**Kick-off: palletizing robot arm**

We are starting a palletizing collaborative robot arm with a vacuum gripper, standing on its own pedestal between two pallets. It is for small packing firms that stack light cartons by hand and have no room for a fenced cell. We plan 40 a year.

**What it must do**
- Move coated cartons of 410 × 230 × 130 mm, up to 1.5 kg. Cartons up to 0.35 kg go from one pallet to the other at six a minute; heavier ones may go slower.
- Carry a rated payload of 5 kg at the tool face, gripper included.
- Serve a 1,200 × 800 mm pallet on each side. Carton centres lie 500 to 1,200 mm from the pedestal's vertical centre line, carton tops 250 to 900 mm above the floor. Cartons stay level and may be turned to any heading.
- Take other grippers on an ISO 9409-1-50-4-M6 face.

**Where it stands**
- Floor space for the pedestal 600 × 1,000 mm with its floor fixings, leads not counted. At most 170 kg complete.
- 230 V single phase, 750 W on average; 6 bar air from the site.
- Indoor packing hall with paper dust, two shifts. A drink spilled on the pedestal must not reach the electrics.

**People**
- ISO 10218-1 applies. With a person in the outer field of the site's scanner, the arm moves at 250 mm/s at most.
- The stop and controls are reached from outside the arm's sweep.
- A power cut must drop neither arm nor carton, and a trapped person must be freed without mains.

**How we build**
We are a small machine builder with general machine tools. At this volume there will be no dedicated dies or moulds. Two fitters assemble everything, so delicate work has to be done on the bench, not inside the arm.

# The design

**Reaching both pallets**

I start with the carton. It always hangs level, so the tool axis stays plumb. That takes a base turn, three parallel pitch axes and a tool roll: five axes. A sixth would tilt the carton, which nobody asks for. Four axes with a parallelogram would also keep the tool plumb, but its rods open and close beside people's hands. I take five.

The cups end 166.5 mm below the wrist axis, so the wrist works between about 420 and 1,070 mm above the floor. A 540 mm pedestal puts the shoulder at 702 mm, near the middle. The tool runs 245 mm to one side of the base axis. At 1,200 mm radius the wrist is therefore 1,175 mm ahead, and at the top layer it is √(1,175² + 365²) = 1,230 mm from the shoulder. Links of 720 and 655 mm give 1,375 mm, so the elbow is still well bent there. At the nearest cartons the elbow bends most with the wrist level with the shoulder: 143° of its 160°.

Upper arm and forearm lie side by side, 157 mm between centres. That leaves 63 mm between the tubes, so the elbow can fold to 160°. With a forked elbow in one plane the tubes would meet first.

**Five joints from three drives**

Belts would let the motors sit low, but they need covers and tensioning, and they leave no straight way for cables. I put every drive on its own axis: a hollow 100:1 strain wave gear, a frameless 48 V motor, a brake and two encoders.

I estimate 16 kg for the upper arm, 5.3 for the forearm and 2.6 for the tool roll. Stretched out level with 5 kg, the shoulder holds 9.81 × (7.6 × 1.375 + 5.3 × 1.14 + 16 × 0.3) ≈ 210 N m.

| Joint | Needed, N m | Rated / peak, N m | Gear mean limit, N m |
|---|---|---|---|
| Base | about 110, speeding up | 150 / 330 | 281 |
| Shoulder | 210 | 250 / 380 | 281 |
| Elbow | 71 | 90 / 157 | 108 |
| Wrist pitch | 5 × 9.81 × 0.232 = 11.4, tool level | 25 / 54 | 39 |
| Tool roll | about 1 | 15 / 35 | 39 |

The base figure is about 26 kg m² reaching 120°/s in 0.5 s. A size 25 gear fails at the shoulder (108 against 210 N m) and a size 17 fails at the elbow (39 against 71). The base takes the shoulder's size, because its bearing carries the shoulder's moment. So sizes 32, 25 and 17 serve two, one and two joints. At 65 % efficiency the motors last at 280, 91 and 32 N m. The large motor's 2,000 rpm gives exactly 120°/s.

Each drive is a cartridge. The stator is bonded into an aluminium carrier whose gear pilot, stator bore and bearing seat are bored in one chucking, because the air gap is only 0.6 mm. The fitters build it on the bench, slide it into the housing from the output end and tighten twelve screws. The gear's own crossed roller bearing carries the link. At the base it sees the shoulder's 380 N m as a tilting moment, which I must confirm with the gear's supplier.

**Links, housings and foot**

The housings are tees with bores at three ends. Milling them from solid would remove most of the block, and die casting needs a die. Sand casting in A356 suits 40 a year, with blended corners and walls of 4 to 5 mm. The tubes are turned 6061. I weld tubes and housings over backing sleeves and cut pilots and seats afterwards, so that weld distortion does not reach the drives.

The upper arm is 110 mm across, and 101 mm inside at the welds. Peak shoulder torque gives 380,000 / 37,800 ≈ 10 MPa there; a butt weld on its backing bears about 14 MPa for ten million cycles. The forearm is 78 mm; its splice is bonded, pinned and screwed after coating. The spigot in it, 73.94 by 70 mm, would see 20 MPa, and about 24 at its screw holes, even under the elbow's full 157 N m. Tripled by the holes' notch, that is 72 of the 97 MPa that 6061-T6 bears in fatigue.

Base and upper arm join by a 136 mm spigot in a socket. An axial bolt circle would need a flange wider than the 166 mm branch, or a driver inside it. Sixteen flush radial M6 screws at 12 N m clamp it instead: about 10 kN each, and with friction of 0.15 at 68 mm radius some 1,600 N m, less what closing the play uses up, against the shoulder's peak of 380. The dowel only clocks the joint.

Ballast up to the mass limit, less 5 kg for the pendant and its stand, would not keep the pedestal from tipping: 165 kg × 9.81 × 0.23 m is 372 N m, less than the shoulder's 380 N m peak. So its four feet have anchor lugs. The frame is welded 30 mm steel tube under a 10 mm top plate, with laser-cut panels.

**Holding the carton**

Four 20 mm bellows cups stand on sprung stems in a printed PA12 body, which needs no mould. Each holds about 14.5 N at 0.8 bar below the air. A 1.5 kg carton, gripped 3 mm off centre and moved at 1 m/s², loads the worst cup with 3.7 + 0.5 + 1.1 = 5.3 N. A 0.35 kg carton at full swing loads it with about 3 N.

Each cup has its own 6 mm hose with a flow-limiting valve, so one lifted cup does not lose the rest. Four such hoses need a 14.5 mm bore and the wrist's cable tubes have 10 mm, so the hoses run outside, with slack loops at base and wrist.

**Power, cables and stopping**

A 4 mm² 48 V pair, a control wire and a CAN pair run through the hollow joints from board to board; two 5 A fuses guard the thinner wires to the wrist. The controller holds the drives to 30 A; with 1.2 A on the control wire that is 1,498 W, only just within the 1,500 W supply. The 1.2 A is an estimate, so I must measure it and lower the 30 A to leave a margin. In base and shoulder an aluminium bar and two posts lead the driver board's heat into the motor carrier. I expect about 80 °C while holding 250 N m, still to be tested.

The brakes close without power and hold 400 N m at the shoulder, 200 at the elbow and 50 at the wrist, all above the loads in the table. A stop ramps the arm down in 0.6 s and cuts the drives after 0.8 s. A small battery lets someone open one brake at a time without mains.

**Order of assembly and service**

Weld, machine and coat the links; build the cartridges and fit them. Join base and upper arm on the bench, while a driver reaches all round the shoulder, then screw on the foot. Bolt this to the equipped pedestal, add forearm and tool roll while drawing the harness through, connect, and close the covers. Each joint's board and plugs are reached by taking off its cover. A gear or motor comes out from the output end, so the next link has to come off first.

**Check against the brief**

- Cartons to 1.5 kg: met by calculation, factor 2.7 on the worst cup; grip on coated board to be tested.
- Six a minute: to be tested. Two half turns take 4 s and four vertical moves about 3.6 s, which leaves 2.4 s for gripping.
- 5 kg payload: met on torque by estimate. With the tool level as well, shoulder and elbow hold 221 and 82 N m of their rated 250 and 90, on estimated masses. Forearm and tool roll must be weighed, and lightened if they come out heavier. The base gear's tilting load is still to be confirmed.
- Two shifts: to be tested. The shoulder's 210 N m is above its gear's life rating of 178 N m, so the average load over real pallet moves, and the life it gives, must be worked out before release, for the elbow's gear too.
- Reach, height and heading: met; 1,230 of 1,375 mm at the farthest point, 143° of 160° at the elbow for the nearest, and ±180° at the tool.
- Tool face: met, with four M6 on a 50 mm circle, a 31.5 mm recess and a 6 mm pin.
- Floor space: met, 511 × 909 mm over screw heads, anchor lugs and the pendant's plug. The pendant's stand has a 160 × 160 mm foot of its own outside the sweep.
- Mass: met by estimate as drawn, 148 kg with the drip tray and the pendant on its stand. That leaves 22 kg for the air tank and the stops, whose weight is still to be checked.
- 230 V and 6 bar air: met; both supplies at full load draw about 8 A of the inlet's 10 A, and the ejector is made for 6 bar. 750 W average: to be tested.
- ISO 10218-1 and 250 mm/s: the safety controller watches speed, position and torque; to be tested.
- Controls outside the sweep: met with this gripper. The pendant's shelf starts 2.28 m from the base axis; a carton reaches 1.63 m as it hangs in normal work, and 1.74 m with the tool held out level. That leaves 0.54 m between arm and stand; with less than 0.5 m the arm could crush a person against it. For a longer gripper the stand must move further out.
- Power cut: met for the arm, which its brakes hold; missed for the carton, which is held only while the site's air lasts. The ejector is an air-saving type, which shuts off while the vacuum holds, but it must also be fed from a tank behind a non-return valve until someone has taken the carton off; the tank's size and place have to be worked out. The battery must last as long, as the ejector's supply valve opens without current and would empty the tank. The 48 V fails with the mains, so the brakes may close before the 0.6 s ramp ends. That jerk on the cups has to be worked out; if they can't bear it, the 48 V needs a buffer.
- Release without mains: provided, to be tested.
- Spill: to be tested. A welded tray lies over the mains and control units. The arm's 48 V connector hangs above it, under the foot, so it is a type that is sealed to IP67 when mated. Through the top plate's edge notches, drink can run down inside the side panels and past the tray's 0.3 mm gap, which must be sealed. The vents in side and rear panels would let paper dust in, so a 5 mm filter mat is stuck behind each set; the heat these keep in has to be measured.
- No dedicated dies or moulds: met; the sand castings need patterns.
- Delicate work on the bench: missed in part. The cartridges are built there, but each output encoder ring is shimmed inside its housing, while that link still lies on the bench. The 48 V lugs and the wrist fuses are screwed on inside the standing arm. Boards and fuse block must get 48 V tails on the bench, with plugs slim enough for the cable tubes; their room has to be tried. Is shimming the rings in their housings acceptable to you?

Some weak spots remain. There are no hard stops, so only the two controllers keep the links off each other and off the pedestal; leaning back, the upper arm has 109° of its 120°. The safety controller bars the pedestal's space, the farther out the faster the arm nears it, as a stop cuts the drives only after 0.8 s. Shoulder and elbow must still get rubber-faced stops; the stops' strength has to be worked out. Joint torque is inferred from gear wind-up, not measured by a sensor; its error must be measured against the 140 N contact limit. The outside hoses can snag. A sleeve and a spring guide must hold them close to the arm, to be tried over its full travel.

The model that follows doesn't have the air tank with its non-return valve, a battery sized to last as long, the stops, the 48 V tails, the seal round the tray, or the hoses' sleeve and spring guide yet. All of them must be in it before I release the arm.

design.py (build123d, millimetres) builds the pieces and their assembly, and ends with product, the parts list, where each made piece names the folder of its shop programs. Its other words: bodies: what moves as one, the first standing still; joins: how the copies of a body hold; joints: a tree, each at 0 in the pose drawn; holds_by: the pair that keeps a setting, or hand, or load; couples: gears, screws, belts and cables; springs: their two ends; cables: drawn only; order: each copy with the way it comes from, and how far; show: about six seconds of the product at work; stands: false if it is held, hung or bolted down; mounted: what a wall, door or bench holds; yearly: how many are made in a year; spec: the ratings, loads, sizes and flows of such a product; drives: what moves each axis; tools: tool points with their payload; unit: two parts of one bought reducer or screw; tolerances: datums, sizes and fits that matter, by piece. Part 1 of 5:

FILE: design.py
"""Five-axis palletizing collaborative robot arm with a vacuum gripper, on its pedestal."""

import math
from functools import cache

from build123d import *


class Sizes:
    """A named list of sizes."""

    def __init__(self, **sizes):
        vars(self).update(sizes)


# ---- Skeleton
TOP_Z = 540  # pedestal top over the floor
SHOULDER_H = 162  # shoulder axis over the pedestal
UPPER_ARM_L, UPPER_ARM_OFFSET = 720, 202
FOREARM_L, FOREARM_OFFSET = 655, 45
WRIST_OFFSET = 200
YAW, LEAN, DROP, TOOL_LEAN, TOOL_TURN = 28, 15, 32.5, 2, 12

# ---- Screws: coarse pitch, clearance hole, and head diameter, height and key of each standard
PITCH = {2.5: 0.45, 3: 0.5, 4: 0.7, 5: 0.8, 6: 1, 8: 1.25, 10: 1.5, 16: 2}
CLEAR = {2.5: 2.9, 3: 3.4, 4: 4.5, 5: 5.5, 6: 6.6, 8: 9, 10: 11, 16: 17.5}
CAP, BUTTON, SUNK = "ISO4762", "ISO7380", "ISO10642"
HEAD = {CAP: {2.5: (4.5, 2.5, 2), 3: (5.5, 3, 2.5), 4: (7, 4, 3), 5: (8.5, 5, 4), 6: (10, 6, 5), 10: (16, 10, 8)},
        BUTTON: {3: (5.7, 1.65, 2), 4: (7.6, 2.2, 2.5), 6: (10.5, 3.3, 4), 8: (14, 4.4, 5)},
        SUNK: {3: (6.72, 1.86, 2), 4: (8.96, 2.48, 2.5), 5: (11.2, 3.1, 3), 6: (13.44, 3.72, 4)}}
NUT = {3: (5.5, 2.4), 4: (7, 3.2), 5: (8, 4.7), 16: (24, 14.8)}  # ISO 4032: across flats, height
RIVET_NUT = {6: (9, 9.9, 11.2, 6.5), 8: (11, 12, 12.9, 8)}  # with small countersunk head: hole, head, length as set, thread
COUNTERBORE = {3: 6, 4: 8, 5: 10}

# ---- Fits, on the diameter
PILOT = 0.04  # H7/g6 pilots
REGISTER = 0.12  # H9/f8, for the pilots that are milled in the welded links and foot; no shaft is lined up by them
SOCKET_PLAY = {"Shoulder": 0.06, "Wrist": 0.035}  # a spigot in its branch, at the middle of their bands: the radial screws close this play and clamp the two
SOCKET_PIN_PLAY = 0.1  # the dowel that goes in together with that spigot only clocks it
BOND = 0.06  # bonded seats
PRESS = 0.012  # a bearing on its shaft, and a dowel over its size: m6
REAM_UNDER, REAM_OVER = 0.02, 0.03  # the hole that holds a dowel, and the one that slides onto it
PUSH = 0.014  # a bearing's inner ring that is pushed on by hand: g6
RUBBER_GRIP = 0.025  # a grommet is so much tighter than its seat
LEAD_IN = 0.6
EDGE_BREAK, SHEET_BREAK = 0.5, 0.3  # chamfers on the cut edges that a hand meets: of plates, housings and covers, and of the panels

# ---- Drives. z = 0 is the seat of the reducer's flange, +z the output side
GEAR_RATIO, GEAR_SCREWS, INPUT_SCREWS = 100, 12, 6
OUTPUT_PROUD, PILOT_DEPTH = 4, 3  # the output stands over the reducer's body; depth of the pilots on output and input
AIR_GAP, MAGNET_OVERHANG, WINDING_ROOM = 0.6, 2, 2
BEARING_W, BEARING_FLOAT, REAR_WALL = 7, 0.4, 9
INPUT_THREAD, OUTPUT_THREAD = 4.5, 1.5  # depth of the reducer's threads: on its input, and on its output in diameters
PILLAR_L, PILLAR_STUD = 8, 6
PCB_T, RING_T, READ_GAP, READ_HEAD = 1.6, 4, 0.5, 1
SHIM_T = 1  # a pack behind each encoder ring, made up from 0 to 2 to the measured height of its shoulder, sets that ring's gap within 0.1
PILLAR_ANGLE, LEAD_ANGLE = 60, 90  # first pillar; way of the motor's leads
TUBE_WALL, TUBE_SEAT, TUBE_STEP = 1, 6, 2  # a cable tube's wall at its ends, its seat in the flange, and how much thicker it is between
TUBE_PITCH, TUBE_NUT_H, TUBE_BEARING_W = 0.5, 3, 4
CARTRIDGE_PIN_D, CARTRIDGE_PIN_L, CARTRIDGE_PIN_PROUD = 3, 8, 3
THIN, FINE, SMALL_PHASE, PHASE, THICK, HARNESS = 1.3, 1, 1.6, 2.3, 3.6, 12  # diameters of the leads
BEND = 3.2  # a lead's bend radius in diameters
# Angles of the sockets on a driver board: near its rim, and beside the cable tube
LARGE_ANGLES = {"motor": LEAD_ANGLE, "power": -16, "bus": 11, "encoder": 205, "brake": 318, "tube bus": 240}
SMALL_ANGLES = {"motor": LEAD_ANGLE, "power": -14, "bus": 22, "encoder": 222, "brake": 319, "tube bus": 285}


def plug(name, width, depth, height, pitch, finish, grams, sold_as):
    return Sizes(name=name, width=width, depth=depth, height=height, pitch=pitch, finish=finish, grams=grams, sold_as=sold_as)


# A board's socket and the plug in it are one piece, as mated
POWER_PLUG = plug("Large power plug", 16, 8.4, 25, 7.2, "yellow plastic", 8, "XT60 upright board socket and plug, 30 A lasting, 60 A peak, leads soldered sideways under a hood")
MOTOR_PLUG = plug("Large motor plug", 21, 8.4, 22, 6.2, "yellow plastic", 9, "MR60 upright board socket and plug, three poles, 30 A lasting, 60 A peak")
SMALL_POWER_PLUG = plug("Small power plug", 12.5, 3.8, 8.1, 2.5, "white plastic", 0.6, "JST EH upright board socket and plug, four contacts of 3 A")
MOTOR_TERMINAL = plug("Small motor terminal", 10.5, 7.6, 9, 3.5, "green plastic", 1.8, "board screw terminal, three poles at 3.5 mm, 17.5 A, side entry, for ferrules to 1.5 mm2")
BUS_PLUG = plug("Bus plug", 7.9, 4.5, 8, 2, "white plastic", 0.4, "JST PH upright board socket and plug, three contacts of 2 A")
SLIM_BUS_PLUG = plug("Small bus plug", 6, 3.5, 5.6, 1.5, "white plastic", 0.2, "JST ZH upright board socket and plug, three contacts of 1 A")  # passes the wrist's cable tube
BRAKE_PLUG = plug("Brake plug", 5.9, 4.5, 8, 2, "white plastic", 0.3, "JST PH upright board socket and plug, two contacts of 2 A")
ENCODER_PLUG = plug("Encoder plug", 12, 4.25, 7.3, 1.25, "white plastic", 0.5, "JST GH upright board socket and plug, seven contacts")
SIGNAL_PLUGS = {"bus": BUS_PLUG, "brake": BRAKE_PLUG, "encoder": ENCODER_PLUG}
PINS = {POWER_PLUG: (2, 4.5, 4.2), MOTOR_PLUG: (3, 3.2, 3.5)}  # of the large ones: count, hole and length
HOOD_LEAD_Z, ENTRY_Z = 20, 3.5  # the leads leave a hood, and the motor terminal, so high over the board
# On a large board the 48 V pair leaves the cable tube, swings left through a P-clip and ends in two crimped lugs, which pass the tube.
# Their screw terminals stand outside the encoder ring, and two sizes of screw keep the poles apart. Headings are angles in the board's plane
PAIR_PITCH, PAIR_HEADING, CLIP_HEADING, CLIP_PILLAR, CLIP_STRAIGHT = THICK + 0.1, 160, 245, 1, 6
PLUS, MINUS = Sizes(name="Plus", m=4, pole=-0.5, heading=305), Sizes(name="Minus", m=3, pole=0.5, heading=335)
TERMINAL_W, TERMINAL_H, TERMINAL_THREAD, TERMINAL_PITCH, TERMINAL_PIN, TERMINAL_PIN_L, TERMINAL_HOLE, POWER_LUG_TUBE = 7, 6, 5.5, 5.87, 1.1, 2.5, 1.85, 5.6
CLIP_BORE, CLIP_W, CLIP_T, CLIP_REACH, CLIP_TAB, CLIP_PILLAR_L, FLANGE_CLIP_R = 7, 10, 1.2, 11.5, 4, 12, 21
CLIP_Z = CLIP_PILLAR_L + CLIP_T - CLIP_BORE / 2  # the pair's height over the pillar's foot
# In base and shoulder a soft pad, a bar and two posts lead the bridge's heat into the motor carrier, and so into the housing: about 3.6 K/W with paste on their faces.
# Holding 250 N m, the board loses 9 W and stays near 80 degrees C
HEAT_BAR_L, HEAT_BAR_W, HEAT_BAR_T, HEAT_BAR_Y, HEAT_GAP = 110, 15, 8, 22, 2.8
HEAT_POST_D, HEAT_POST_PITCH, HEAT_M, HEAT_SCREW, HEAT_PAD_L, HEAT_PAD_W, HEAT_PAD_T = 12, 97, 4, 55, 30, 14, 3


def drive(**sizes):
    """One size of joint drive, with the stations along its axis."""
    s = Sizes(**sizes)
    s.stack_rear = s.stack_z - s.stack
    s.rotor_z = s.stack_z + MAGNET_OVERHANG
    s.disc_z = s.in_z - s.shaft_web
    s.floor_z = s.stack_rear - s.winding - WINDING_ROOM
    s.rear_z = s.floor_z - REAR_WALL
    s.brake_z = s.rear_z - s.brake_l
    s.reader_z = s.brake_z - PILLAR_L
    s.shaft_end = s.reader_z + READ_HEAD + READ_GAP
    s.output_ring_z = s.reader_z - PCB_T - READ_HEAD - READ_GAP
    s.board_z = s.reader_z - PCB_T - PILLAR_L
    s.tube_end = s.board_z - 1 - SHIM_T
    s.tube_bearing_z = s.in_z - TUBE_BEARING_W
    s.lip_z = s.out_z - PILOT_DEPTH
    s.screw_seat = s.out_z + s.out_web
    return s


BIG_TAIL = dict(bearing="6806", tail_d=30, bearing_d=42, neck_d=33, flats=27, ring_seat=26, tube_d=20, tube_bearing="6705", journal_d=25, tube_bearing_d=32, nut_d=24, ring_d=44,
                motor_shim_d=37, output_shim_d=28, brake_d=82, pillar_pcd=72, brake_m=4, brake_screw=16, brake_grip=8, lead_d=8, board="Large", board_d=92, board_bore=26, rim_plug=36.5, radii={"tube bus": 18.5, "encoder": 40.5},
                plugs={"power": POWER_PLUG, "motor": MOTOR_PLUG, "tube bus": BUS_PLUG, **SIGNAL_PLUGS}, angles=LARGE_ANGLES, poles_48v=(PLUS, MINUS))
WINDOW_L, WINDOW_W, WINDOW_R = 23, 10, 3  # the motor's plug passes this window in the rear wall of the two larger carriers
# The large reducer is the high-torque type of its size, with a life rating of 178 N m
LARGE = drive(name="Large", frame=32, series="high-torque ", mean_torque=281, peak_torque=433, gear_grams=(3060, 900, 400), flange_d=147, flange_t=11, flange_pcd=132, flange_m=5, flange_screw=25,
              body_d=115, body_depth=32.5, out_z=25, out_d=97, out_pcd=72, out_m=5, out_web=9, out_screw=16,
              in_z=-39.5, in_d=54, in_pcd=45, in_m=4, in_screw=16, shaft_web=12, hollow_d=44, hollow_bore=36,
              motor_d=115, stack=25, stack_z=-41, winding=6.5, gap_d=87, rotor_bore=72, rim=2.8, slots=24, poles=28, torque=4.3, rpm=2000, motor_grams=(549, 370, 367),
              carrier_d=122, carrier_t=5, seat_t=11, lead_r=48, brake_l=18, brake_torque=4, brake_grams=(520, 40), **BIG_TAIL)
# The two smaller reducers are ordered with a narrow flange, to fit their housings, and with input screws that clear the rotor shaft
MEDIUM = drive(name="Medium", frame=25, series="", mean_torque=108, peak_torque=157, gear_grams=(1350, 420, 200), flange_d=110, flange_t=9, flange_pcd=102, flange_m=4, flange_screw=20,
               body_d=90, body_depth=27.5, out_z=21, out_d=76, out_pcd=57, out_m=4, out_web=6.5, out_screw=12,
               in_z=-33.5, in_d=46, in_pcd=39, in_m=3, in_screw=14, shaft_web=10, hollow_d=35, hollow_bore=29,
               motor_d=85, stack=13, stack_z=-35, winding=5.5, gap_d=63, rotor_bore=51, rim=2.2, slots=18, poles=20, torque=1.4, rpm=2400, motor_grams=(164, 168, 120),
               carrier_d=94, carrier_t=4, seat_t=9, lead_r=35, brake_l=16, brake_torque=2, brake_grams=(420, 35), **BIG_TAIL)
SMALL = drive(name="Small", frame=17, series="", mean_torque=39, peak_torque=54, gear_grams=(640, 200, 120), flange_d=80, flange_t=7, flange_pcd=74, flange_m=3, flange_screw=16,
              body_d=64, body_depth=28.5, out_z=20, out_d=54, out_pcd=40, out_m=3, out_web=6, out_screw=10,
              in_z=-35.5, in_d=32, in_pcd=27, in_m=2.5, in_screw=12, shaft_web=8, hollow_d=24, hollow_bore=19,
              motor_d=60, stack=10, stack_z=-39, winding=4.5, gap_d=43, rotor_bore=33, rim=1.8, slots=18, poles=20, torque=0.5, rpm=4000, motor_grams=(68, 70, 54),
              carrier_d=68, carrier_t=4, seat_t=7, lead_r=25, brake_l=12, brake_torque=0.5, brake_grams=(170, 15),
              bearing="6804", tail_d=20, bearing_d=32, neck_d=22, flats=18, ring_seat=17, tube_d=12, tube_bearing="6702", journal_d=15, tube_bearing_d=21, nut_d=15.5, ring_d=32,
              motor_shim_d=24, output_shim_d=18, brake_d=60, pillar_pcd=52, brake_m=3, brake_screw=12, brake_grip=5, lead_d=6, board="Small", board_d=64, board_bore=17, rim_plug=23.5, radii={"tube bus": 14.5},
              plugs={"power": SMALL_POWER_PLUG, "motor": MOTOR_TERMINAL, "tube bus": SLIM_BUS_PLUG, **SIGNAL_PLUGS}, angles=SMALL_ANGLES, poles_48v=())

# ---- Housings. The origin is where joint axis and branch cross, +z the output end, +x the branch
SEAM_GAP, GAP_RING_T, FOAM_RING_T = 3, 1, 3  # a foam ring, squeezed by a third, holds an acetal ring on the turning face and so shuts the seam
SHOULDER_SEAM, WRIST_SEAM = 120, 74
BASE = Sizes(name="Base", drive=LARGE, d=170, wall=5, front=103, back=102, skirt=24, skirt_d=155, mouth_d=156, mouth_l=10,
             branch_d=166, branch_bore=156, branch=SHOULDER_SEAM - SEAM_GAP, socket_d=136, socket_l=18, blend=5, mark=90)
SHOULDER = Sizes(name="Shoulder", drive=LARGE, d=166, wall=4.5, front=UPPER_ARM_OFFSET - SHOULDER_SEAM, back=70, skirt=24, skirt_d=155, mouth_d=156, mouth_l=10,
                 branch_d=110, branch_bore=100, branch=115, socket_d=101, socket_l=15, blend=10, mark=270)
ELBOW = Sizes(name="Elbow", drive=MEDIUM, d=117, wall=4, front=93, back=71, skirt=20, skirt_d=110.6, mouth_d=107, mouth_l=10,
              branch_d=110, branch_bore=100, branch=95, socket_d=101, socket_l=15, blend=12, mark=90)
ROOT = Sizes(name="Forearm root", drive=None, d=115, wall=4, front=55.5, back=54, pilot_d=90, pilot_l=4.5, web=7, web_bore=50, mouth_d=81, mouth_l=13,
             branch_d=78, branch_bore=70, branch=90, socket_d=71, socket_l=15, blend=10)
WRIST = Sizes(name="Wrist", drive=SMALL, d=95, wall=4, front=WRIST_SEAM, back=55, skirt=21, skirt_d=80.6, mouth_d=76, mouth_l=10.5,
              branch_d=78, branch_bore=70, branch=80, socket_d=71, socket_l=15, blend=6, mark=90)
HAND = Sizes(name="Tool roll", drive=SMALL, d=88, wall=4, front=60, back=64, skirt=16, skirt_d=80.6, mouth_d=73, mouth_l=10.5,
             branch_d=82, branch_bore=73, branch=WRIST_OFFSET - WRIST_SEAM - SEAM_GAP, socket_d=64, socket_l=14, blend=5, mark=180)
WRIST_CONE_L, WRIST_CONE_D, CORE_FILLET = 20, 84, 2
OPEN_RIMS = {ROOT: (-1, 1), WRIST: (-1,), HAND: (-1, 1)}  # the ends of a barrel, rear and front, whose edge no ring covers
LINE_Z, LINE_W, LINE_DEPTH = {SHOULDER: 60, ELBOW: 68}, 0.8, 0.5  # a fine groove round shoulder and elbow
TOOL_SEAL_BORE, TOOL_SEAL_D, TOOL_SEAL_W, TOOL_SEAL_GRIP = 70, 82, 5, 0.3
MARK_D, MARK_DEPTH, MARK_BACK = 2, 1, 6  # a spot on each side of a seam: they line up at the joint's zero
for housing in (BASE, SHOULDER, ELBOW, WRIST, HAND):
    housing.seat = housing.front - housing.skirt  # the reducer's flange
    housing.ledge = housing.seat - housing.drive.carrier_t  # the face that the cartridge is screwed to
    housing.room_z = housing.ledge - housing.drive.seat_t
ROOT.head_z = ROOT.front - ROOT.pilot_l - ROOT.web  # turned seat of the screws' heads
ROOT.room_z = ROOT.head_z - 1.5

# ---- Covers, and the rings that carry the overhanging ones
COVER_SPIGOT, COVER_RIM, COVER_RECESS, O_RING, O_RING_DEPTH, O_RING_GROOVE = 4.5, 3.5, 2, 1.5, 1.2, 2
PRY_W, PRY_DEPTH = 1.2, 2  # a step in the seating edge takes a screwdriver's blade; the O-rings go in greased
LARGE_COVER = Sizes(name="Large", d=200, t=7, bore=148, pcd=188, count=8, start=22.5, m=4, head=BUTTON)
ELBOW_COVER = Sizes(name="Elbow", d=155, t=6, bore=100, pcd=141, count=6, start=30, m=5, head=SUNK)
ROOT_COVER = Sizes(name="Forearm root", d=ROOT.d, t=5, bore=ROOT.mouth_d, pcd=89, count=6, start=30, m=4, head=SUNK, screw=12)
WRIST_COVER = Sizes(name="Wrist", d=WRIST.d, t=4, bore=WRIST.mouth_d, pcd=83, count=12, start=15, m=3, head=BUTTON, screw=10)
HAND_COVER = Sizes(name="Tool roll", d=HAND.d, t=4, bore=HAND.mouth_d, pcd=80, count=6, start=30, m=3, head=BUTTON, screw=10)
RING_SPIGOT = 8
BASE_RING = Sizes(housing=BASE, cover=LARGE_COVER, t=8, collar_d=176, collar_l=5, tapped=True)
SHOULDER_RING = Sizes(housing=SHOULDER, cover=LARGE_COVER, t=8, collar_d=168, collar_l=15, tapped=False)
ELBOW_RING = Sizes(housing=ELBOW, cover=ELBOW_COVER, t=7, collar_d=121, collar_l=9, tapped=False)

# ---- Arm tubes; each link is two lengths, spliced near its middle
UPPER_ARM_SEAM, FOREARM_SEAM, SPLICE_L = 404, 386, 30
SPLICE_FIT, SPLICE_SCREWS, SPLICE_M, SPLICE_SCREW_Z = 74, 8, 3, 5
SPLICE_PIN_D, SPLICE_PIN_L, SPLICE_PIN_ANGLE = 4, 10, 270  # on the underside
SPLICE_RING_D, SPLICE_RING_BORE, SPLICE_RING_L, SPLICE_RING_RIM = ROOT.branch_bore - 0.2, 58, 10, 1.5  # takes the threads behind the thin spigot, and stops on its end
BACKING_L, BACKING_WALL = 28, 2.5  # a sleeve centres and backs each butt weld

# ---- Output flanges, in the drive's coordinates; all but their rims. One dowel in each clocks what is screwed to it
LIP_PLAY = 1
BASE_FLANGE = Sizes(name="Base", housing=BASE, rim_d=BASE.d, face_z=39, recess_d=90, pcd=110, count=12, m=6, mark=270,
                    pin_d=6, pin_l=16, pin_proud=6, pin_pcd=110, pin_angle=0)
SHOULDER_FLANGE = Sizes(name="Shoulder", housing=SHOULDER, next=BASE, collar_d=153, spigot_l=16, recess_d=116, count=16, m=6, screw=25, screw_z=10, mark=90,
                        pin_d=4, pin_l=10, pin_proud=5, pin_pcd=145, pin_angle=0)
ELBOW_FLANGE = Sizes(name="Elbow", housing=ELBOW, rim_d=ELBOW.d, rim_z=28, face_z=33, pcd=70, count=12, m=5, mark=270,
                     pin_d=5, pin_l=12, pin_proud=6, pin_pcd=70, pin_angle=45)
WRIST_FLANGE = Sizes(name="Wrist", housing=WRIST, next=HAND, collar_d=77, spigot_l=13, recess_d=48, count=8, m=5, screw=16, screw_z=7.5, mark=270,
                     pin_d=3, pin_l=10, pin_proud=4, pin_pcd=70.5, pin_angle=0)
TOOL_FLANGE = Sizes(name="Tool", housing=HAND, rim_d=63, face_z=33.5, recess_d=31.5, recess_l=6.5, pcd=50, count=4, m=6, mark=180,
                    pin_d=6, pin_l=18, pin_proud=4.5, pin_pcd=50, pin_angle=0)  # ISO 9409-1-50-4-M6
# The wrists' fuse block stands on two pillars in the elbow's flange, with fuses and terminals toward the forearm root's cover; the 48 V pair is tied to one pillar
FUSE_L, FUSE_W, FUSE_H, FUSE_FOOT_W, FUSE_FOOT_T, FUSE_IN_X, FUSE_OUT_X = 32, 22, 18, 10, 3, -8, 10
FUSE_PITCH, FUSE_M, FUSE_PILLAR_L, FUSE_TIE_Z, FUSE_TIE_W, FUSE_TIE_T = 32, 4, 70, 28, 3.6, 1.1

# ---- Foot
FOOT_X, FOOT_Y, FOOT_T, FOOT_CORNER = 255, 220, 11, 15  # 12 plate, faced after welding
FOOT_BOLTS, FOOT_SPARE_X, FOOT_SPARE_Y, FOOT_PIN_X, FOOT_PIN_D = 174, 218, 96, 100, 8
FOOT_RING_H = SHOULDER_H - BASE.seat - BASE_FLANGE.face_z - FOOT_T
FOOT_RING_BORE, FOOT_RING_WEB, FOOT_RING_OPENING, FOOT_SPIGOT_D, FOOT_SPIGOT_L, FOOT_SCREW = 150, 10, 82, 158, 4, 25
GUSSET_L, GUSSET_H, GUSSET_T = 22, 22, 4
FOOT_BEAD = 4  # the weld round the ring is drawn as a turned toe
BASE_SOCKET_M, BASE_SOCKET_THREAD, BASE_SOCKET_L, BASE_PLUG_D, BASE_PLUG_L, BASE_PLUG_OVER, BASE_PLUG_WAY = 25, 8, 24, 28, 66, 14, 80  # M23 connector under the foot

# ---- Gripper. z = 0 is the tool face, +z points to the load
GRIPPER_H, GRIPPER_FLARE, GRIPPER_SKIRT_R = 38, 28, 37
GRIPPER_TOP, GRIPPER_SCREW = 15, 25  # the screws seat where the cone leaves a wall of 2 round their counterbores
CUP_R, ARM_W, ARM_POCKET, BOSS_H = 42.5, 19, 12.4, 10
GUIDE_M, GUIDE_L, GUIDE_HEX, GUIDE_HEAD, GUIDE_NUT = 8, 14, 12, 2, 3
LIMITER_D, LIMITER_HEAD, LIMITER_L = 9, 12, GRIPPER_TOP + 1  # headed sleeves take the screws' preload
STEM_D, STEM_LOWER_D, STEM_BORE, STEM_STROKE, STEM_HEAD_D, STEM_HEAD, STEM_COLLAR, BARB_L = 4, 5, 2.2, 12, 9, 6, 3, 8
SPRING_OD, SPRING_WIRE, SPRING_COILS, SPRING_FITTED, SPRING_FREE = 6.6, 0.6, 10, 22, 26
STEM_END = GRIPPER_H + GUIDE_HEAD + SPRING_FITTED + STEM_HEAD
CUP_D, CUP_H, CUP_HEX, CUP_HEX_H, CUP_NECK, CUP_WALL, CUP_POST, CUP_STUD = 20, 18, 8, 3, 4.5, 1.5, 4.5, 4.5
SENSOR_M, SENSOR_HEAD_D, SENSOR_L, SENSOR_PROUD, SENSOR_SEAT, SENSOR_LEAD_Z, SENSOR_LEAD_ANGLE = 12, 14.5, 30, 16, 8, 11, 294
SENSOR_NUT = (17, 4)  # across flats, height
CARTON_L, CARTON_W, CARTON_H, CARTON_WALL, CARTON_TURN = 410, 230, 130, 3, -45

# ---- Pedestal
STAND_X, STAND_Y, TOP_T = 500, 830, 10
TUBE, TUBE_T, TUBE_R, PANEL_T = 30, 3, 5, 2
FLOOR_Z, FLOOR_T = 100, 8
FRAME_Y = STAND_Y - 2 * PANEL_T
RAIL_X, RAIL_Y, RAIL_Z, CROSS_Y = (STAND_X - TUBE) / 2, (FRAME_Y - TUBE) / 2, TOP_Z - TOP_T - TUBE / 2, 130
POST_L = TOP_Z - TOP_T - TUBE - FLOOR_Z - FLOOR_T
END_SCREWS, SIDE_SCREWS, CROSS_SCREWS = (-RAIL_X, -120, 120, RAIL_X), (-305, -100, 100, 305), (-150, 150)
OPENING_X, OPENING_W, OPENING_L, OPENING_PITCH, OPENING_R = 199, 46, 92, 235, 8
SLOT_Y, SLOT_L, SLOT_W = 364, 112, 32
NOTCH_Y, NOTCH_L, NOTCH_DEPTH = 200, 110, 3
HOSES_AT = (70, 250)
GLAND_M, GLAND_THREAD, GLAND_HEX, GLAND_H, GLAND_BORE = 25, 9, 30, 30, 17
PANEL_H = TOP_Z - TOP_T - 1 - FLOOR_Z
PANEL_TOP_SCREW, PANEL_SCREWS, SIDE_PANEL_SCREWS = RAIL_Z - 4, (316, 135), (341, 160)
TRAY_Z, TRAY_T, TRAY_RIM, TRAY_R, TRAY_PLAY = 370, 1.5, 20, 1.5, 0.3  # a tray shuts the electrics off from the openings in the top
HARNESS_AT, GLAND_NUT = (0, 40), (32, 6)
NETWORK_AT, GUARD_AT, PENDANT_AT, INLET_AT, AIR_AT = (150, 310), (-90, 310), (-150, 310), (-150, 220), (150, 220)  # x and z on the rear panel
BUTTON_HOLE, NETWORK_HOLE, INLET_CUT, INLET_SCREWS, INLET_T, AIR_HOLE = 22.3, 16.2, (27.5, 47.5), 40, 3, 14.2
KEYWAY_W, KEYWAY_REACH = 3.2, 24.1  # keeps a push button from turning, IEC 60947-5-1
RESET_BEZEL, RESET_H, RESET_BUTTON, RESET_TRAVEL, RESET_BLOCK_X, RESET_TERMINAL_Y, RESET_DEPTH, STOP_DEPTH = 29.5, 11, 22.5, 4, -10, 14, 52, 47
CATCH, CATCH_W, CATCH_H, CATCH_Z = 0.5, 6, 1.2, -16
VENTS, VENT_L, VENT_W, VENT_PITCH, VENT_Z = 8, 160, 6, 14, 220
FILTER_L, FILTER_W, FILTER_T = 180, 124, 5  # a mat behind each set of vents keeps paper dust out
LEVELLER_X, LEVELLER_Y, LEVELLER_M, LEVELLER_D, LEVELLER_H, LEVELLER_L = 190, 350, 16, 80, 18, 125
EAR, EAR_T = 12, 2
EARTH_AT, TOP_EARTH_AT, PANEL_EARTH_Z = (-190, 290), (-100, 300), 340
STUD_L, STUD_FLANGE, LUG_T, LUG_REACH, LUG_TUBE, WASHER_T = 10, 1, 1.6, 14, 4.2, 0.5
# Units on the floor plate: length along y, width, height, place, grams, case, what is ordered.
UNITS = {"Drive power supply": (278, 127, 84, (-140, 90), 3000, "aluminium", "enclosed power supply 230 V to 48 V, 1500 W, with fan, mains filter, DC-OK contact, terminal covers and brackets"),
         "Control power supply": (129, 97, 30, (-115, -200), 350, "aluminium", "enclosed power supply 230 V to 24 V, 108 W, with terminal cover and brackets"),
         "Controller": (160, 120, 55, (120, -200), 1100, "aluminium", "fanless robot controller 24 V 25 W, Ethernet, CAN FD, 16 inputs, 16 outputs"),
         "Bus breaker": (85, 40, 75, (-20, 110), 260, "PA6", "two-pole DC circuit breaker 32 A, curve C, on a DIN rail"),
         "Blocking diode": (90, 36, 80, (-52, -15), 250, "aluminium", "MOSFET decoupling diode module 48 V, 40 A, on a DIN rail"),
         "Precharge unit": (90, 50, 60, (45, 110), 220, "PA6", "precharge module 48 V: resistor 10 ohm 50 W and a 40 A bypass relay, coil 24 V, closing after 0.15 s, on a DIN rail"),
         "Safety relay": (110, 90, 100, (0, 270), 900, "PA6", "two-channel safety relay 24 V with feedback loop, contacts delayed by 0.8 s, two 48 V 40 A contactors, a 1 ohm 5 W wirewound resistor, and fuse, diode and harness terminals, on a DIN rail"),
         "Safety controller": (110, 68, 100, (115, 285), 450, "PA6", "programmable safety controller 24 V 6 W, PL d, 24 inputs, 6 monitored outputs, safe speed, position and torque limits for six axes over CAN FD, on a DIN rail"),
         "Backup battery": (100, 70, 100, (10, -35), 1400, "PA6", "DC uninterruptible supply 24 V 5 A with a 1.2 Ah battery, fuse and mains-fail contact, on a DIN rail"),
         "Braking clamp": (120, 80, 50, (0, -200), 500, "aluminium", "shunt regulator 54 V, 300 W, with braking resistor"),
         "Earth terminals": (70, 50, 45, (-105, 310), 150, "PA6", "eight earth terminal blocks 4 mm2 on a DIN rail"),
         "Vacuum ejector": (110, 60, 70, (130, 130), 450, "PA6", "air-saving multi-stage vacuum ejector for 6 bar, 100 l/min, to 0.9 bar below the air, shut off while the vacuum holds, with a non-return valve in its vacuum line, regulator, normally open 24 V supply valve, blow-off valve, filter, silencer, vacuum sensor and four 6 mm ports with flow-limiting valves")}
TIE_W, TIE_T, BUNDLE_R = 4.8, 1.3, 10
SHOULDER_TIE_Z, SHOULDER_TIE_ANGLES, ARM_TIE_X, ARM_TIE_ANGLES = 78, (285,), 545, (115, 325)

# ---- Pendant with stop, reset, mode key, axis selector and enabling switch, on its stand 0.5 m outside the arm's sweep and at hand height (ISO 13850)
STATION_AT, STATION_H, STATION_FOOT, STATION_ANCHORS, SHELF_W, SHELF_L = (2100, -1140), 1000, 160, 120, 90, 280
PENDANT_W, PENDANT_L, PENDANT_H, BUTTON_PITCH, PENDANT_GLAND_Z, PENDANT_GLAND_L, PENDANT_LEAD, PENDANT_PLUG_L = 80, 270, 68, 50, -30, 22, 7, 42
MAGNET_D, MAGNET_H, MAGNET_PITCH = 43, 6, 190
KEY_BLADE, KEY_BOW, KEY_T, KEY_TALL, KEY_TURN, KNOB_W, KNOB_H, KNOB_TURN = 8, 20, 2, 42, 45, 6, 14, 60


# ======== Features

UP, DOWN = (Align.CENTER, Align.CENTER, Align.MIN), (Align.CENTER, Align.CENTER, Align.MAX)
FLIP = Rot(180, 0, 0)


def polar(r, angle, z=0):
    return Vector(r * math.cos(math.radians(angle)), r * math.sin(math.radians(angle)), z)


def beside(angle, side):
    return polar(side, angle + 90)


def circle_of(pcd, count, z, start=0, way=1):
    """Places on a bolt circle; their z points up (way 1) or down (-1), out of the metal."""
    return [Pos(polar(pcd / 2, start + 360 * k / count, z)) * (FLIP if way < 0 else Pos()) for k in range(count)]


def girdle_of(d, count, z):
    """Places round a cylinder, pointing outward, half a pitch off the x axis."""
    return [radial(d, 360 * (k + 0.5) / count, z) for k in range(count)]


def outline(*corners):
    """A half section from corners (diameter, z), or (diameter, z, chamfer): its points as (radius, z)."""
    spots, points = [Vector(c[0] / 2, c[1]) for c in corners], []
    for k, corner in enumerate(corners):
        here, sides = spots[k], (spots[k - 1], spots[(k + 1) % len(spots)])
        points += [here + (side - here).normalized() * corner[2] for side in sides] if len(corner) > 2 else [here]
    return [(round(p.X, 4), round(p.Y, 4)) for p in points]


def half_section(points, plane=Plane.XZ):
    with BuildSketch(plane) as sketch:
        with BuildLine():
            Polyline(*points, close=True)
        make_face()
    return sketch.sketch


def holes(places, d, depth, tap=0, ream=False, counterbore=None, countersink=0, blind=False):
    """A pattern of like holes through a wall of that depth, or blind to it. tap: the thread's pitch; counterbore: diameter and depth."""
    return Sizes(places=places, d=d, depth=depth, tap=tap, ream=ream, counterbore=counterbore, countersink=countersink, blind=blind)


def tapped(places, m, depth):
    return holes(places, m, depth, tap=PITCH[m])


def blind_tapped(places, m, engaged):
    """The thread goes on past the screw's tip."""
    return holes(places, m, round(engaged + 1.6 * PITCH[m], 1), tap=PITCH[m], blind=True)


def dowel_holes(places, d, depth):
    return holes(places, d - (REAM_UNDER if d > 3 else REAM_UNDER / 2), depth, ream=True)


def slip_holes(places, d, depth, blind=False):
    return holes(places, d + REAM_OVER, depth, ream=True, blind=blind)


def radial(d, angle, z):
    """A place on a cylinder, pointing outward."""
    return Rot(0, 0, angle) * Pos(d / 2, 0, z) * Rot(0, 90, 0)


def zero_mark(at):
    return holes([at], MARK_D, MARK_DEPTH, blind=True)


def screw_holes(places, m, depth, head=CAP):
    return holes(places, CLEAR[m], depth, countersink=round(HEAD[SUNK][m][0] + 0.1, 1) if head == SUNK else 0)


def drill(patterns):
    """Drills the patterns into the part that is being built."""
    for p in patterns:
        with Locations(*p.places):
            if p.counterbore:
                CounterBoreHole(p.d / 2, p.counterbore[0] / 2, p.counterbore[1], p.depth + 0.5)
            elif p.countersink:
                CounterSinkHole(p.d / 2, p.countersink / 2, p.depth + 0.5, counter_sink_angle=90)
            elif p.blind:
                Cylinder(p.d / 2, p.depth, align=DOWN, mode=Mode.SUBTRACT)
                if p.tap:
                    Cylinder((p.d - p.tap) / 2, p.depth + 1.6 * p.tap, align=DOWN, mode=Mode.SUBTRACT)
            else:
                Cylinder(p.d / 2, p.depth + 0.5, align=DOWN, mode=Mode.SUBTRACT)


def turned(section, patterns=()):
    """A piece of revolution with its holes."""
    with BuildPart() as piece:
        revolve(half_section(section), axis=Axis.Z)
        drill(patterns)
    return piece.part


def open_cuts(face):
    """The cuts of a plate that a hand or a lead meets: its outline, and every opening but the screws' holes."""
    return [face.outer_wire(), *[w for w in face.inner_wires() if w.length > math.pi * CLEAR[10]]]


def cut_plate(sketch, thickness, edge, patterns=()):
    """A flat piece with its open cuts broken on both sides, and its holes."""
    with BuildPart() as plate:
        extrude(sketch, amount=thickness)
        chamfer([e for face in plate.faces().filter_by(Plane.XY) for cut in open_cuts(face) for e in cut.edges()], edge)
        drill(patterns)
    return plate.part


def sleeve(outer, inner, z0, z1, edge=0.3):
    return turned(outline((inner, z0, edge), (outer, z0, edge), (outer, z1, edge), (inner, z1, edge)))


# ======== Housings: sand castings with blended branches


def blended_tee(d, z0, z1, branch_d, length, blend):
    with BuildPart() as tee:
        with Locations((0, 0, z0)):
            Cylinder(d / 2, z1 - z0, align=UP, rotation=(0, 0, 180))
        with BuildSketch(Plane.YZ.rotated((90, 0, 0))):
            Circle(branch_d / 2)
        extrude(amount=length)
        fillet([e for e in tee.edges() if e.geom_type not in (GeomType.CIRCLE, GeomType.LINE)], blend)
    return tee.part


def cored_room(h):
    """The room in a housing and in its branch; the ledge for the drive stays whole."""
    with BuildPart() as barrel:
        with Locations((0, 0, h.room_z)):
            Cylinder(h.d / 2 - h.wall, h.room_z + h.back - h.mouth_l, align=DOWN, rotation=(0, 0, 180))
        fillet(barrel.edges().filter_by(GeomType.CIRCLE), CORE_FILLET)
    with BuildPart() as room:
        with BuildSketch(Plane.YZ.rotated((90, 0, 0))):
            Circle(h.branch_bore / 2)
        extrude(amount=h.branch - h.socket_l)
        if h.branch_bore - h.socket_d >= 2 * CORE_FILLET:
            fillet(room.edges().sort_by(Axis.X)[-1], CORE_FILLET - 0.1)
        past_ledge = h in (BASE, SHOULDER)  # these branches reach well past the ledge, and meet its wall in a rounded corner
        below_ledge = split(room.part, Plane.XY.offset(h.room_z), keep=Keep.BOTTOM, mode=Mode.PRIVATE)
        with Locations((0, 0, h.room_z - h.d * past_ledge)):
            Cylinder(h.d / 2, 2 * h.d, align=UP, rotation=(0, 0, 180), mode=Mode.SUBTRACT)
        if past_ledge:
            fillet(room.edges().filter_by(GeomType.BSPLINE), CORE_FILLET)
            add(below_ledge)
        add(barrel.part)
    return room.part


def front_bore(h, stock=0):
    """Corners of the bore at the output end, from the face inward. stock: what is left on pilot and seat until the link is welded."""
    if h is ROOT:
        floor = h.front - h.pilot_l + stock
        return [(h.pilot_d - 2 * stock, h.front, LEAD_IN + stock), (h.pilot_d - 2 * stock, floor), (h.web_bore, floor, LEAD_IN + stock), (h.web_bore, h.room_z)]
    mouth = [(h.skirt_d, h.front, LEAD_IN)]
    if h is HAND:
        mouth = [(TOOL_SEAL_D, h.front, LEAD_IN), (TOOL_SEAL_D, h.front - TOOL_SEAL_W), (h.skirt_d, h.front - TOOL_SEAL_W)]
    pilot = h.drive.carrier_d - 2 * stock
    return [*mouth, (h.skirt_d, h.ledge + stock), (pilot, h.ledge + stock, LEAD_IN + 2 * stock), (pilot, h.room_z)]


def rear_bore(h):
    return [(h.mouth_d, -h.back, LEAD_IN), (h.mouth_d, h.mouth_l + CORE_FILLET - h.back)]


def socket_bore(h):
    return [(h.socket_d, h.branch, LEAD_IN), (h.socket_d, h.branch - h.socket_l)]


def bore_section(corners):
    """The half section of what a bore takes away."""
    (mouth, face, _), bottom = corners[0], corners[-1][1]
    return [(0, face)] + outline((mouth + 4, face), *corners, (0, bottom))[1:]


def socket_screws(f):
    # Flush black screws of class 10.9 clamp the branch that plugs onto flange f; they are tightened crosswise, M6 to 12 N m and M5 to 7 N m
    h = f.next
    return [Rot(0, 90, 0) * at for at in girdle_of(h.branch_d, f.count, h.branch - f.screw_z)]


def cover_screws(c, z, way):
    return circle_of(c.pcd, c.count, z, c.start, way)


def cartridge_pin(s, z):
    return circle_of(s.flange_pcd, 1, z)


def root_screws_at(z, way=1):
    """The forearm root's bolt circle; the dowel takes one place."""
    f = ELBOW_FLANGE
    return circle_of(f.pcd, f.count, z, -f.pin_angle, way)[1:]


def housing_holes(h):
    patterns = []
    if s := h.drive:
        beside_seam = WRIST_CONE_D + (h.d - WRIST_CONE_D) * (MARK_BACK + MARK_D / 2) / WRIST_CONE_L if h is WRIST else h.d
        patterns += [tapped(circle_of(s.flange_pcd, GEAR_SCREWS, h.ledge, 15), s.flange_m, s.seat_t), dowel_holes(cartridge_pin(s, h.ledge), CARTRIDGE_PIN_D, s.seat_t),
                     zero_mark(radial(beside_seam, h.mark, h.front - MARK_BACK))]
    for f in (SHOULDER_FLANGE, WRIST_FLANGE):
        if f.next is h:
            patterns += [screw_holes(socket_screws(f), f.m, (h.branch_d - h.socket_d) / 2, SUNK), zero_mark(Rot(0, 90, 0) * radial(h.branch_d, f.mark, h.branch - MARK_BACK)),
                         holes([Rot(0, 90, 0) * at for at in circle_of(f.pin_pcd, 1, h.branch)], f.pin_d + SOCKET_PIN_PLAY, f.pin_proud + 1.5, ream=True, blind=True)]
    for owner, c in ((ROOT, ROOT_COVER), (WRIST, WRIST_COVER), (HAND, HAND_COVER)):
        if owner is h:
            patterns.append(blind_tapped(cover_screws(c, -h.back, -1), c.m, c.screw - c.t))  # blind, so that no hole passes the O-ring
    if h is ROOT:
        f, floor = ELBOW_FLANGE, h.front - h.pilot_l
        patterns += [screw_holes(root_screws_at(floor), f.m, h.web), slip_holes(circle_of(f.pin_pcd, 1, floor, -f.pin_angle), f.pin_d, h.web)]
    return patterns


@cache
def make_housing(h):
    with BuildPart() as housing:
        add(blended_tee(h.d, -h.back, h.front, h.branch_d, h.branch, h.blend))
        add(cored_room(h), mode=Mode.SUBTRACT)
        for bore in (front_bore(h), rear_bore(h)):
            revolve(half_section(bore_section(bore)), axis=Axis.Z, mode=Mode.SUBTRACT)
        revolve(half_section(bore_section(socket_bore(h)), Plane(x_dir=(0, 0, 1), z_dir=(0, 1, 0), origin=(0, 0, 0))), axis=Axis.X, mode=Mode.SUBTRACT)
        if h is WRIST:
            cone = outline((WRIST_CONE_D, h.front), (h.d + 2, h.front), (h.d + 2, h.front - WRIST_CONE_L), (h.d, h.front - WRIST_CONE_L))
            revolve(half_section(cone), axis=Axis.Z, mode=Mode.SUBTRACT)
        for way in OPEN_RIMS.get(h, ()):
            face, rim = h.front if way > 0 else -h.back, h.d - 2 * EDGE_BREAK
            revolve(half_section(outline((rim - 2, face + way), (rim + 4, face + way), (rim + 4, face - 2 * way))), axis=Axis.Z, mode=Mode.SUBTRACT)
        if h in LINE_Z:
            root, z = h.d - 2 * LINE_DEPTH, LINE_Z[h]
            revolve(half_section(outline((root, z), (h.d + 4, z), (h.d + 4, z + LINE_W), (root, z + LINE_W))), axis=Axis.Z, mode=Mode.SUBTRACT)
        if h is ROOT:
            with Locations((0, 0, h.head_z)):
                Cylinder(h.mouth_d / 2, h.head_z - h.room_z, align=DOWN, mode=Mode.SUBTRACT)
        drill(housing_holes(h))
    return housing.part


# ======== Arm tubes. z = 0 is the end face toward the base


def tube_sizes(name, h, length, outer, screwed=False):
    return Sizes(name=name, d=h.branch_d, bore=h.branch_bore, backing=h.socket_d, length=length, outer=outer, screwed=screwed)


ARM_TUBES = [tube_sizes("Lower upper-arm tube", SHOULDER, UPPER_ARM_SEAM - SHOULDER.branch, False),
             tube_sizes("Top upper-arm tube", ELBOW, UPPER_ARM_L - UPPER_ARM_SEAM - ELBOW.branch, True),
             tube_sizes("Inner forearm tube", ROOT, FOREARM_SEAM - ROOT.branch, False, screwed=True),
             tube_sizes("Outer forearm tube", WRIST, FOREARM_L - FOREARM_SEAM - WRIST.branch, True, screwed=True)]


def arm_tube_section(t):
    """The welder grinds each butt to a V, fills it through the whole wall and dresses it flush, so it is drawn square"""
    def butt(z, way, *seam):
        return [(t.d, z, *seam), (t.backing, z, 0.3), (t.backing, z + way * BACKING_L / 2), (t.bore, z + way * BACKING_L / 2)]

    spigot, socket_l = SPLICE_FIT - BOND, SPLICE_L + SPLICE_RING_RIM + 1
    if t.outer:
        start = [(t.bore, socket_l), (SPLICE_FIT, socket_l), (SPLICE_FIT, 0, 0.5), (t.d, 0, 0.8)] if t.screwed else butt(0, 1, 0.2)[::-1]
        return outline(*start, *butt(t.length, -1))
    end = [(t.d, t.length, 0.8), (spigot, t.length), (spigot, t.length + SPLICE_L, LEAD_IN), (t.bore, t.length + SPLICE_L, 0.3)] if t.screwed else butt(t.length, -1, 0.2)
    return outline(*butt(0, 1)[::-1], *end)


def arm_tube_holes(t):
    if not t.screwed:
        return []
    outer, inner, z = (t.d, SPLICE_FIT, SPLICE_SCREW_Z) if t.outer else (SPLICE_FIT, t.bore, t.length + SPLICE_SCREW_Z)
    wall = (outer - inner) / 2
    return [screw_holes(girdle_of(outer, SPLICE_SCREWS, z), SPLICE_M, wall), slip_holes([radial(outer, SPLICE_PIN_ANGLE, z)], SPLICE_PIN_D, wall)]


@cache
def make_arm_tube(t):
    return turned(arm_tube_section(t), arm_tube_holes(t))


def backing_section(h):
    outer, inner, half = h.socket_d - BOND, h.socket_d - 2 * BACKING_WALL, BACKING_L / 2
    return outline((inner, -half, 1), (outer, -half, 0.3), (outer, half, 0.3), (inner, half, 1))


def make_backing_sleeve(h):
    return turned(backing_section(h))


def splice_ring_section():
    half, stop, thin, rim = SPLICE_RING_L / 2, SPLICE_L - SPLICE_SCREW_Z, SPLICE_RING_D - 4, SPLICE_FIT - 0.5
    return outline((SPLICE_RING_BORE, -half, 0.5), (SPLICE_RING_D, -half, LEAD_IN), (SPLICE_RING_D, stop), (rim, stop), (rim, stop + SPLICE_RING_RIM, 0.5),
                   (thin, stop + SPLICE_RING_RIM, 0.5), (thin, half), (SPLICE_RING_BORE, half, 0.5))


def splice_ring_holes():
    wall = (SPLICE_RING_D - SPLICE_RING_BORE) / 2
    return [tapped(girdle_of(SPLICE_RING_D, SPLICE_SCREWS, 0), SPLICE_M, wall), dowel_holes([radial(SPLICE_RING_D, SPLICE_PIN_ANGLE, 0)], SPLICE_PIN_D, wall)]


def make_splice_ring():
    return turned(splice_ring_section(), splice_ring_holes())


# ======== Covers and their rings. z = 0 is the face that seats, +z points into the housing

GROOVE_Z = 1.2


def cover_section(c):
    spigot = c.bore - 0.1
    root, inner, seat = c.bore - 2 * O_RING_DEPTH, c.bore - 2 * COVER_RIM, c.d - 2 * PRY_DEPTH
    return outline((0, -c.t), (c.d, -c.t, 0.8), (c.d, -PRY_W, EDGE_BREAK), (seat, -PRY_W), (seat, 0), (spigot, 0), (spigot, GROOVE_Z), (root, GROOVE_Z), (root, GROOVE_Z + O_RING_GROOVE),
                   (spigot, GROOVE_Z + O_RING_GROOVE), (spigot, COVER_SPIGOT, 0.5), (inner, COVER_SPIGOT, 0.3), (inner, -COVER_RECESS), (0, -COVER_RECESS))


def cover_holes(c):
    return [screw_holes(cover_screws(c, -c.t, -1), c.m, c.t, c.head)]


@cache
def make_cover(c):
    return turned(cover_section(c), cover_holes(c))

def cover_ring_section(r):
    c, neck, spigot = r.cover, r.t + r.collar_l, r.housing.mouth_d - BOND
    return outline((c.bore, 0, LEAD_IN), (c.d, 0, 0.4), (c.d, r.t, 0.8), (r.collar_d, r.t), (r.collar_d, neck, 0.8), (spigot, neck),
                   (spigot, neck + RING_SPIGOT, LEAD_IN), (c.bore, neck + RING_SPIGOT, 0.3))


def cover_ring_holes(r):
    return [(tapped if r.tapped else screw_holes)(cover_screws(r.cover, 0, -1), r.cover.m, r.t)]


@cache
def make_cover_ring(r):
    return turned(cover_ring_section(r), cover_ring_holes(r))


@cache
def make_o_ring(c):
    # Stretched onto the groove's root, and squeezed a fifth by the bore
    with BuildPart() as ring:
        Torus(c.bore / 2 - O_RING_DEPTH + O_RING / 2, O_RING / 2)
    return ring.part


# ======== The drive's made pieces


def carrier_section(s):
    pilot_end, seat_end = -s.carrier_t - s.seat_t - 1, s.floor_z - BEARING_W - BEARING_FLOAT
    stator, windings = s.motor_d + BOND, s.motor_d - 2 * (s.rim - 1)
    bore = [(stator, 0, LEAD_IN)] if s.motor_d == s.body_d else [(s.body_d + PILOT, 0, LEAD_IN), (s.body_d + PILOT, -s.body_depth - 1), (stator, -s.body_depth - 1, LEAD_IN)]
    return outline(*bore, (stator, s.stack_rear), (windings, s.stack_rear), (windings, s.floor_z), (s.bearing_d + 0.03, s.floor_z, LEAD_IN), (s.bearing_d + 0.03, seat_end),
                   (s.bearing_d - 4, seat_end), (s.bearing_d - 4, s.rear_z, 0.3), (s.carrier_d - 0.6, s.rear_z, 1), (s.carrier_d - 0.6, pilot_end - 1),
                   (s.carrier_d - REGISTER, pilot_end), (s.carrier_d - REGISTER, -s.carrier_t), (s.flange_d, -s.carrier_t, LEAD_IN), (s.flange_d, 0, 0.3))


def heat_posts(z):
    return [Pos(i * HEAT_POST_PITCH / 2, HEAT_BAR_Y, z) * FLIP for i in (-1, 1)]


def carrier_holes(s):
    patterns = [screw_holes(circle_of(s.flange_pcd, GEAR_SCREWS, 0, 15), s.flange_m, s.carrier_t), slip_holes(cartridge_pin(s, 0), CARTRIDGE_PIN_D, s.carrier_t),
                tapped(circle_of(s.pillar_pcd, 3, s.rear_z, 0, -1), s.brake_m, REAR_WALL)]
    if s is LARGE:
        patterns.append(tapped(heat_posts(s.rear_z), HEAT_M, REAR_WALL))
    if s is SMALL:  # its motor's leads end in ferrules
        patterns.append(holes(circle_of(2 * s.lead_r, 1, s.rear_z, LEAD_ANGLE, -1), s.lead_d, REAR_WALL))
    return patterns


@cache
def make_carrier(s):
    with BuildPart() as carrier:
        revolve(half_section(carrier_section(s)), axis=Axis.Z)
        drill(carrier_holes(s))
        if s is not SMALL:
            with BuildSketch(Plane.XY.offset(s.rear_z)):
                with Locations(polar(s.lead_r, LEAD_ANGLE)):
                    RectangleRounded(WINDOW_L, WINDOW_W, WINDOW_R)
            extrude(amount=REAR_WALL, mode=Mode.SUBTRACT)
    return carrier.part


def board_top(s):
    return s.board_z - PCB_T


HEAT_BAR_Z = board_top(LARGE) - HEAT_GAP


def heat_post_section():
    length, bore = LARGE.rear_z - HEAT_BAR_Z, CLEAR[HEAT_M]
    return outline((bore, 0), (HEAT_POST_D, 0, 0.3), (HEAT_POST_D, length, 0.3), (bore, length))


def make_heat_post():
    return turned(heat_post_section())


def heat_bar_holes():
    return [screw_holes(circle_of(HEAT_POST_PITCH, 2, HEAT_BAR_T), HEAT_M, HEAT_BAR_T)]


def make_heat_bar():
    with BuildPart() as bar:
        Box(HEAT_BAR_L, HEAT_BAR_W, HEAT_BAR_T, align=UP)
        drill(heat_bar_holes())
    return bar.part


def rotor_shaft_section(s):
    front, seat, bore, ring_z = s.in_z + PILOT_DEPTH, s.rotor_bore - BOND, s.tube_d + TUBE_STEP + 1, s.shaft_end + RING_T + SHIM_T
    pocket, relief, floor = s.tube_bearing_d - PRESS, s.tube_bearing_d - 3, s.tube_bearing_z  # for the cable tube's bearing
    return outline((pocket, s.in_z, 0.3), (s.in_d + PILOT, s.in_z), (s.in_d + PILOT, front, 0.5), (s.rotor_bore + 4, front, 0.3), (s.rotor_bore + 4, s.rotor_z), (seat, s.rotor_z),
                   (seat, s.disc_z, 0.5), (s.neck_d, s.disc_z), (s.neck_d, s.floor_z), (s.tail_d + PRESS, s.floor_z), (s.tail_d + PRESS, s.floor_z - BEARING_W),
                   (s.tail_d - 0.2, s.floor_z - BEARING_W - 0.5), (s.tail_d - 0.2, ring_z, 0.3), (s.ring_seat - BOND, ring_z), (s.ring_seat - BOND, s.shaft_end, 0.3),
                   (bore, s.shaft_end, 0.3), (bore, floor - 1), (relief, floor - 1), (relief, floor), (pocket, floor))


def rotor_shaft_holes(s):
    return [screw_holes(circle_of(s.in_pcd, INPUT_SCREWS, s.in_z), s.in_m, s.shaft_web)]


@cache
def make_rotor_shaft(s):
    with BuildPart() as shaft:
        revolve(half_section(rotor_shaft_section(s)), axis=Axis.Z)
        drill(rotor_shaft_holes(s))
        with BuildSketch(Plane.XY.offset(s.rear_z)):  # two flats drive the brake's disc
            Rectangle(s.tail_d + 2, s.tail_d + 2)
            Rectangle(s.tail_d + 2, s.flats, mode=Mode.SUBTRACT)
        extrude(amount=s.shaft_end - s.rear_z, mode=Mode.SUBTRACT)
    return shaft.part


def cable_tube_section(s):
    """From the rear: the nut's thread and the encoder ring's seat, the ring's shoulder, the bearing's journal, and the seat in the flange."""
    top, bore, body, journal = s.out_z + TUBE_SEAT, s.tube_d - 2 * TUBE_WALL, s.tube_d + TUBE_STEP, s.journal_d - PUSH
    ring_seat, flange_seat, shoulder, front, rear = s.tube_d - PRESS, s.tube_d - PILOT, s.output_ring_z + SHIM_T, s.in_z + 2, s.tube_bearing_z - 0.5
    lead_in = (journal, s.tube_bearing_z) if s is SMALL else (journal, rear, 0.5)
    return outline((bore, s.tube_end, 0.2), (ring_seat, s.tube_end, 0.3), (ring_seat, shoulder), (body, shoulder), (body, rear), lead_in, (journal, front),
                   (body, front), (body, s.out_z - 1), (flange_seat, s.out_z - 1), (flange_seat, top, 0.3), (bore, top, 0.3))


@cache
def make_cable_tube(s):
    return turned(cable_tube_section(s))
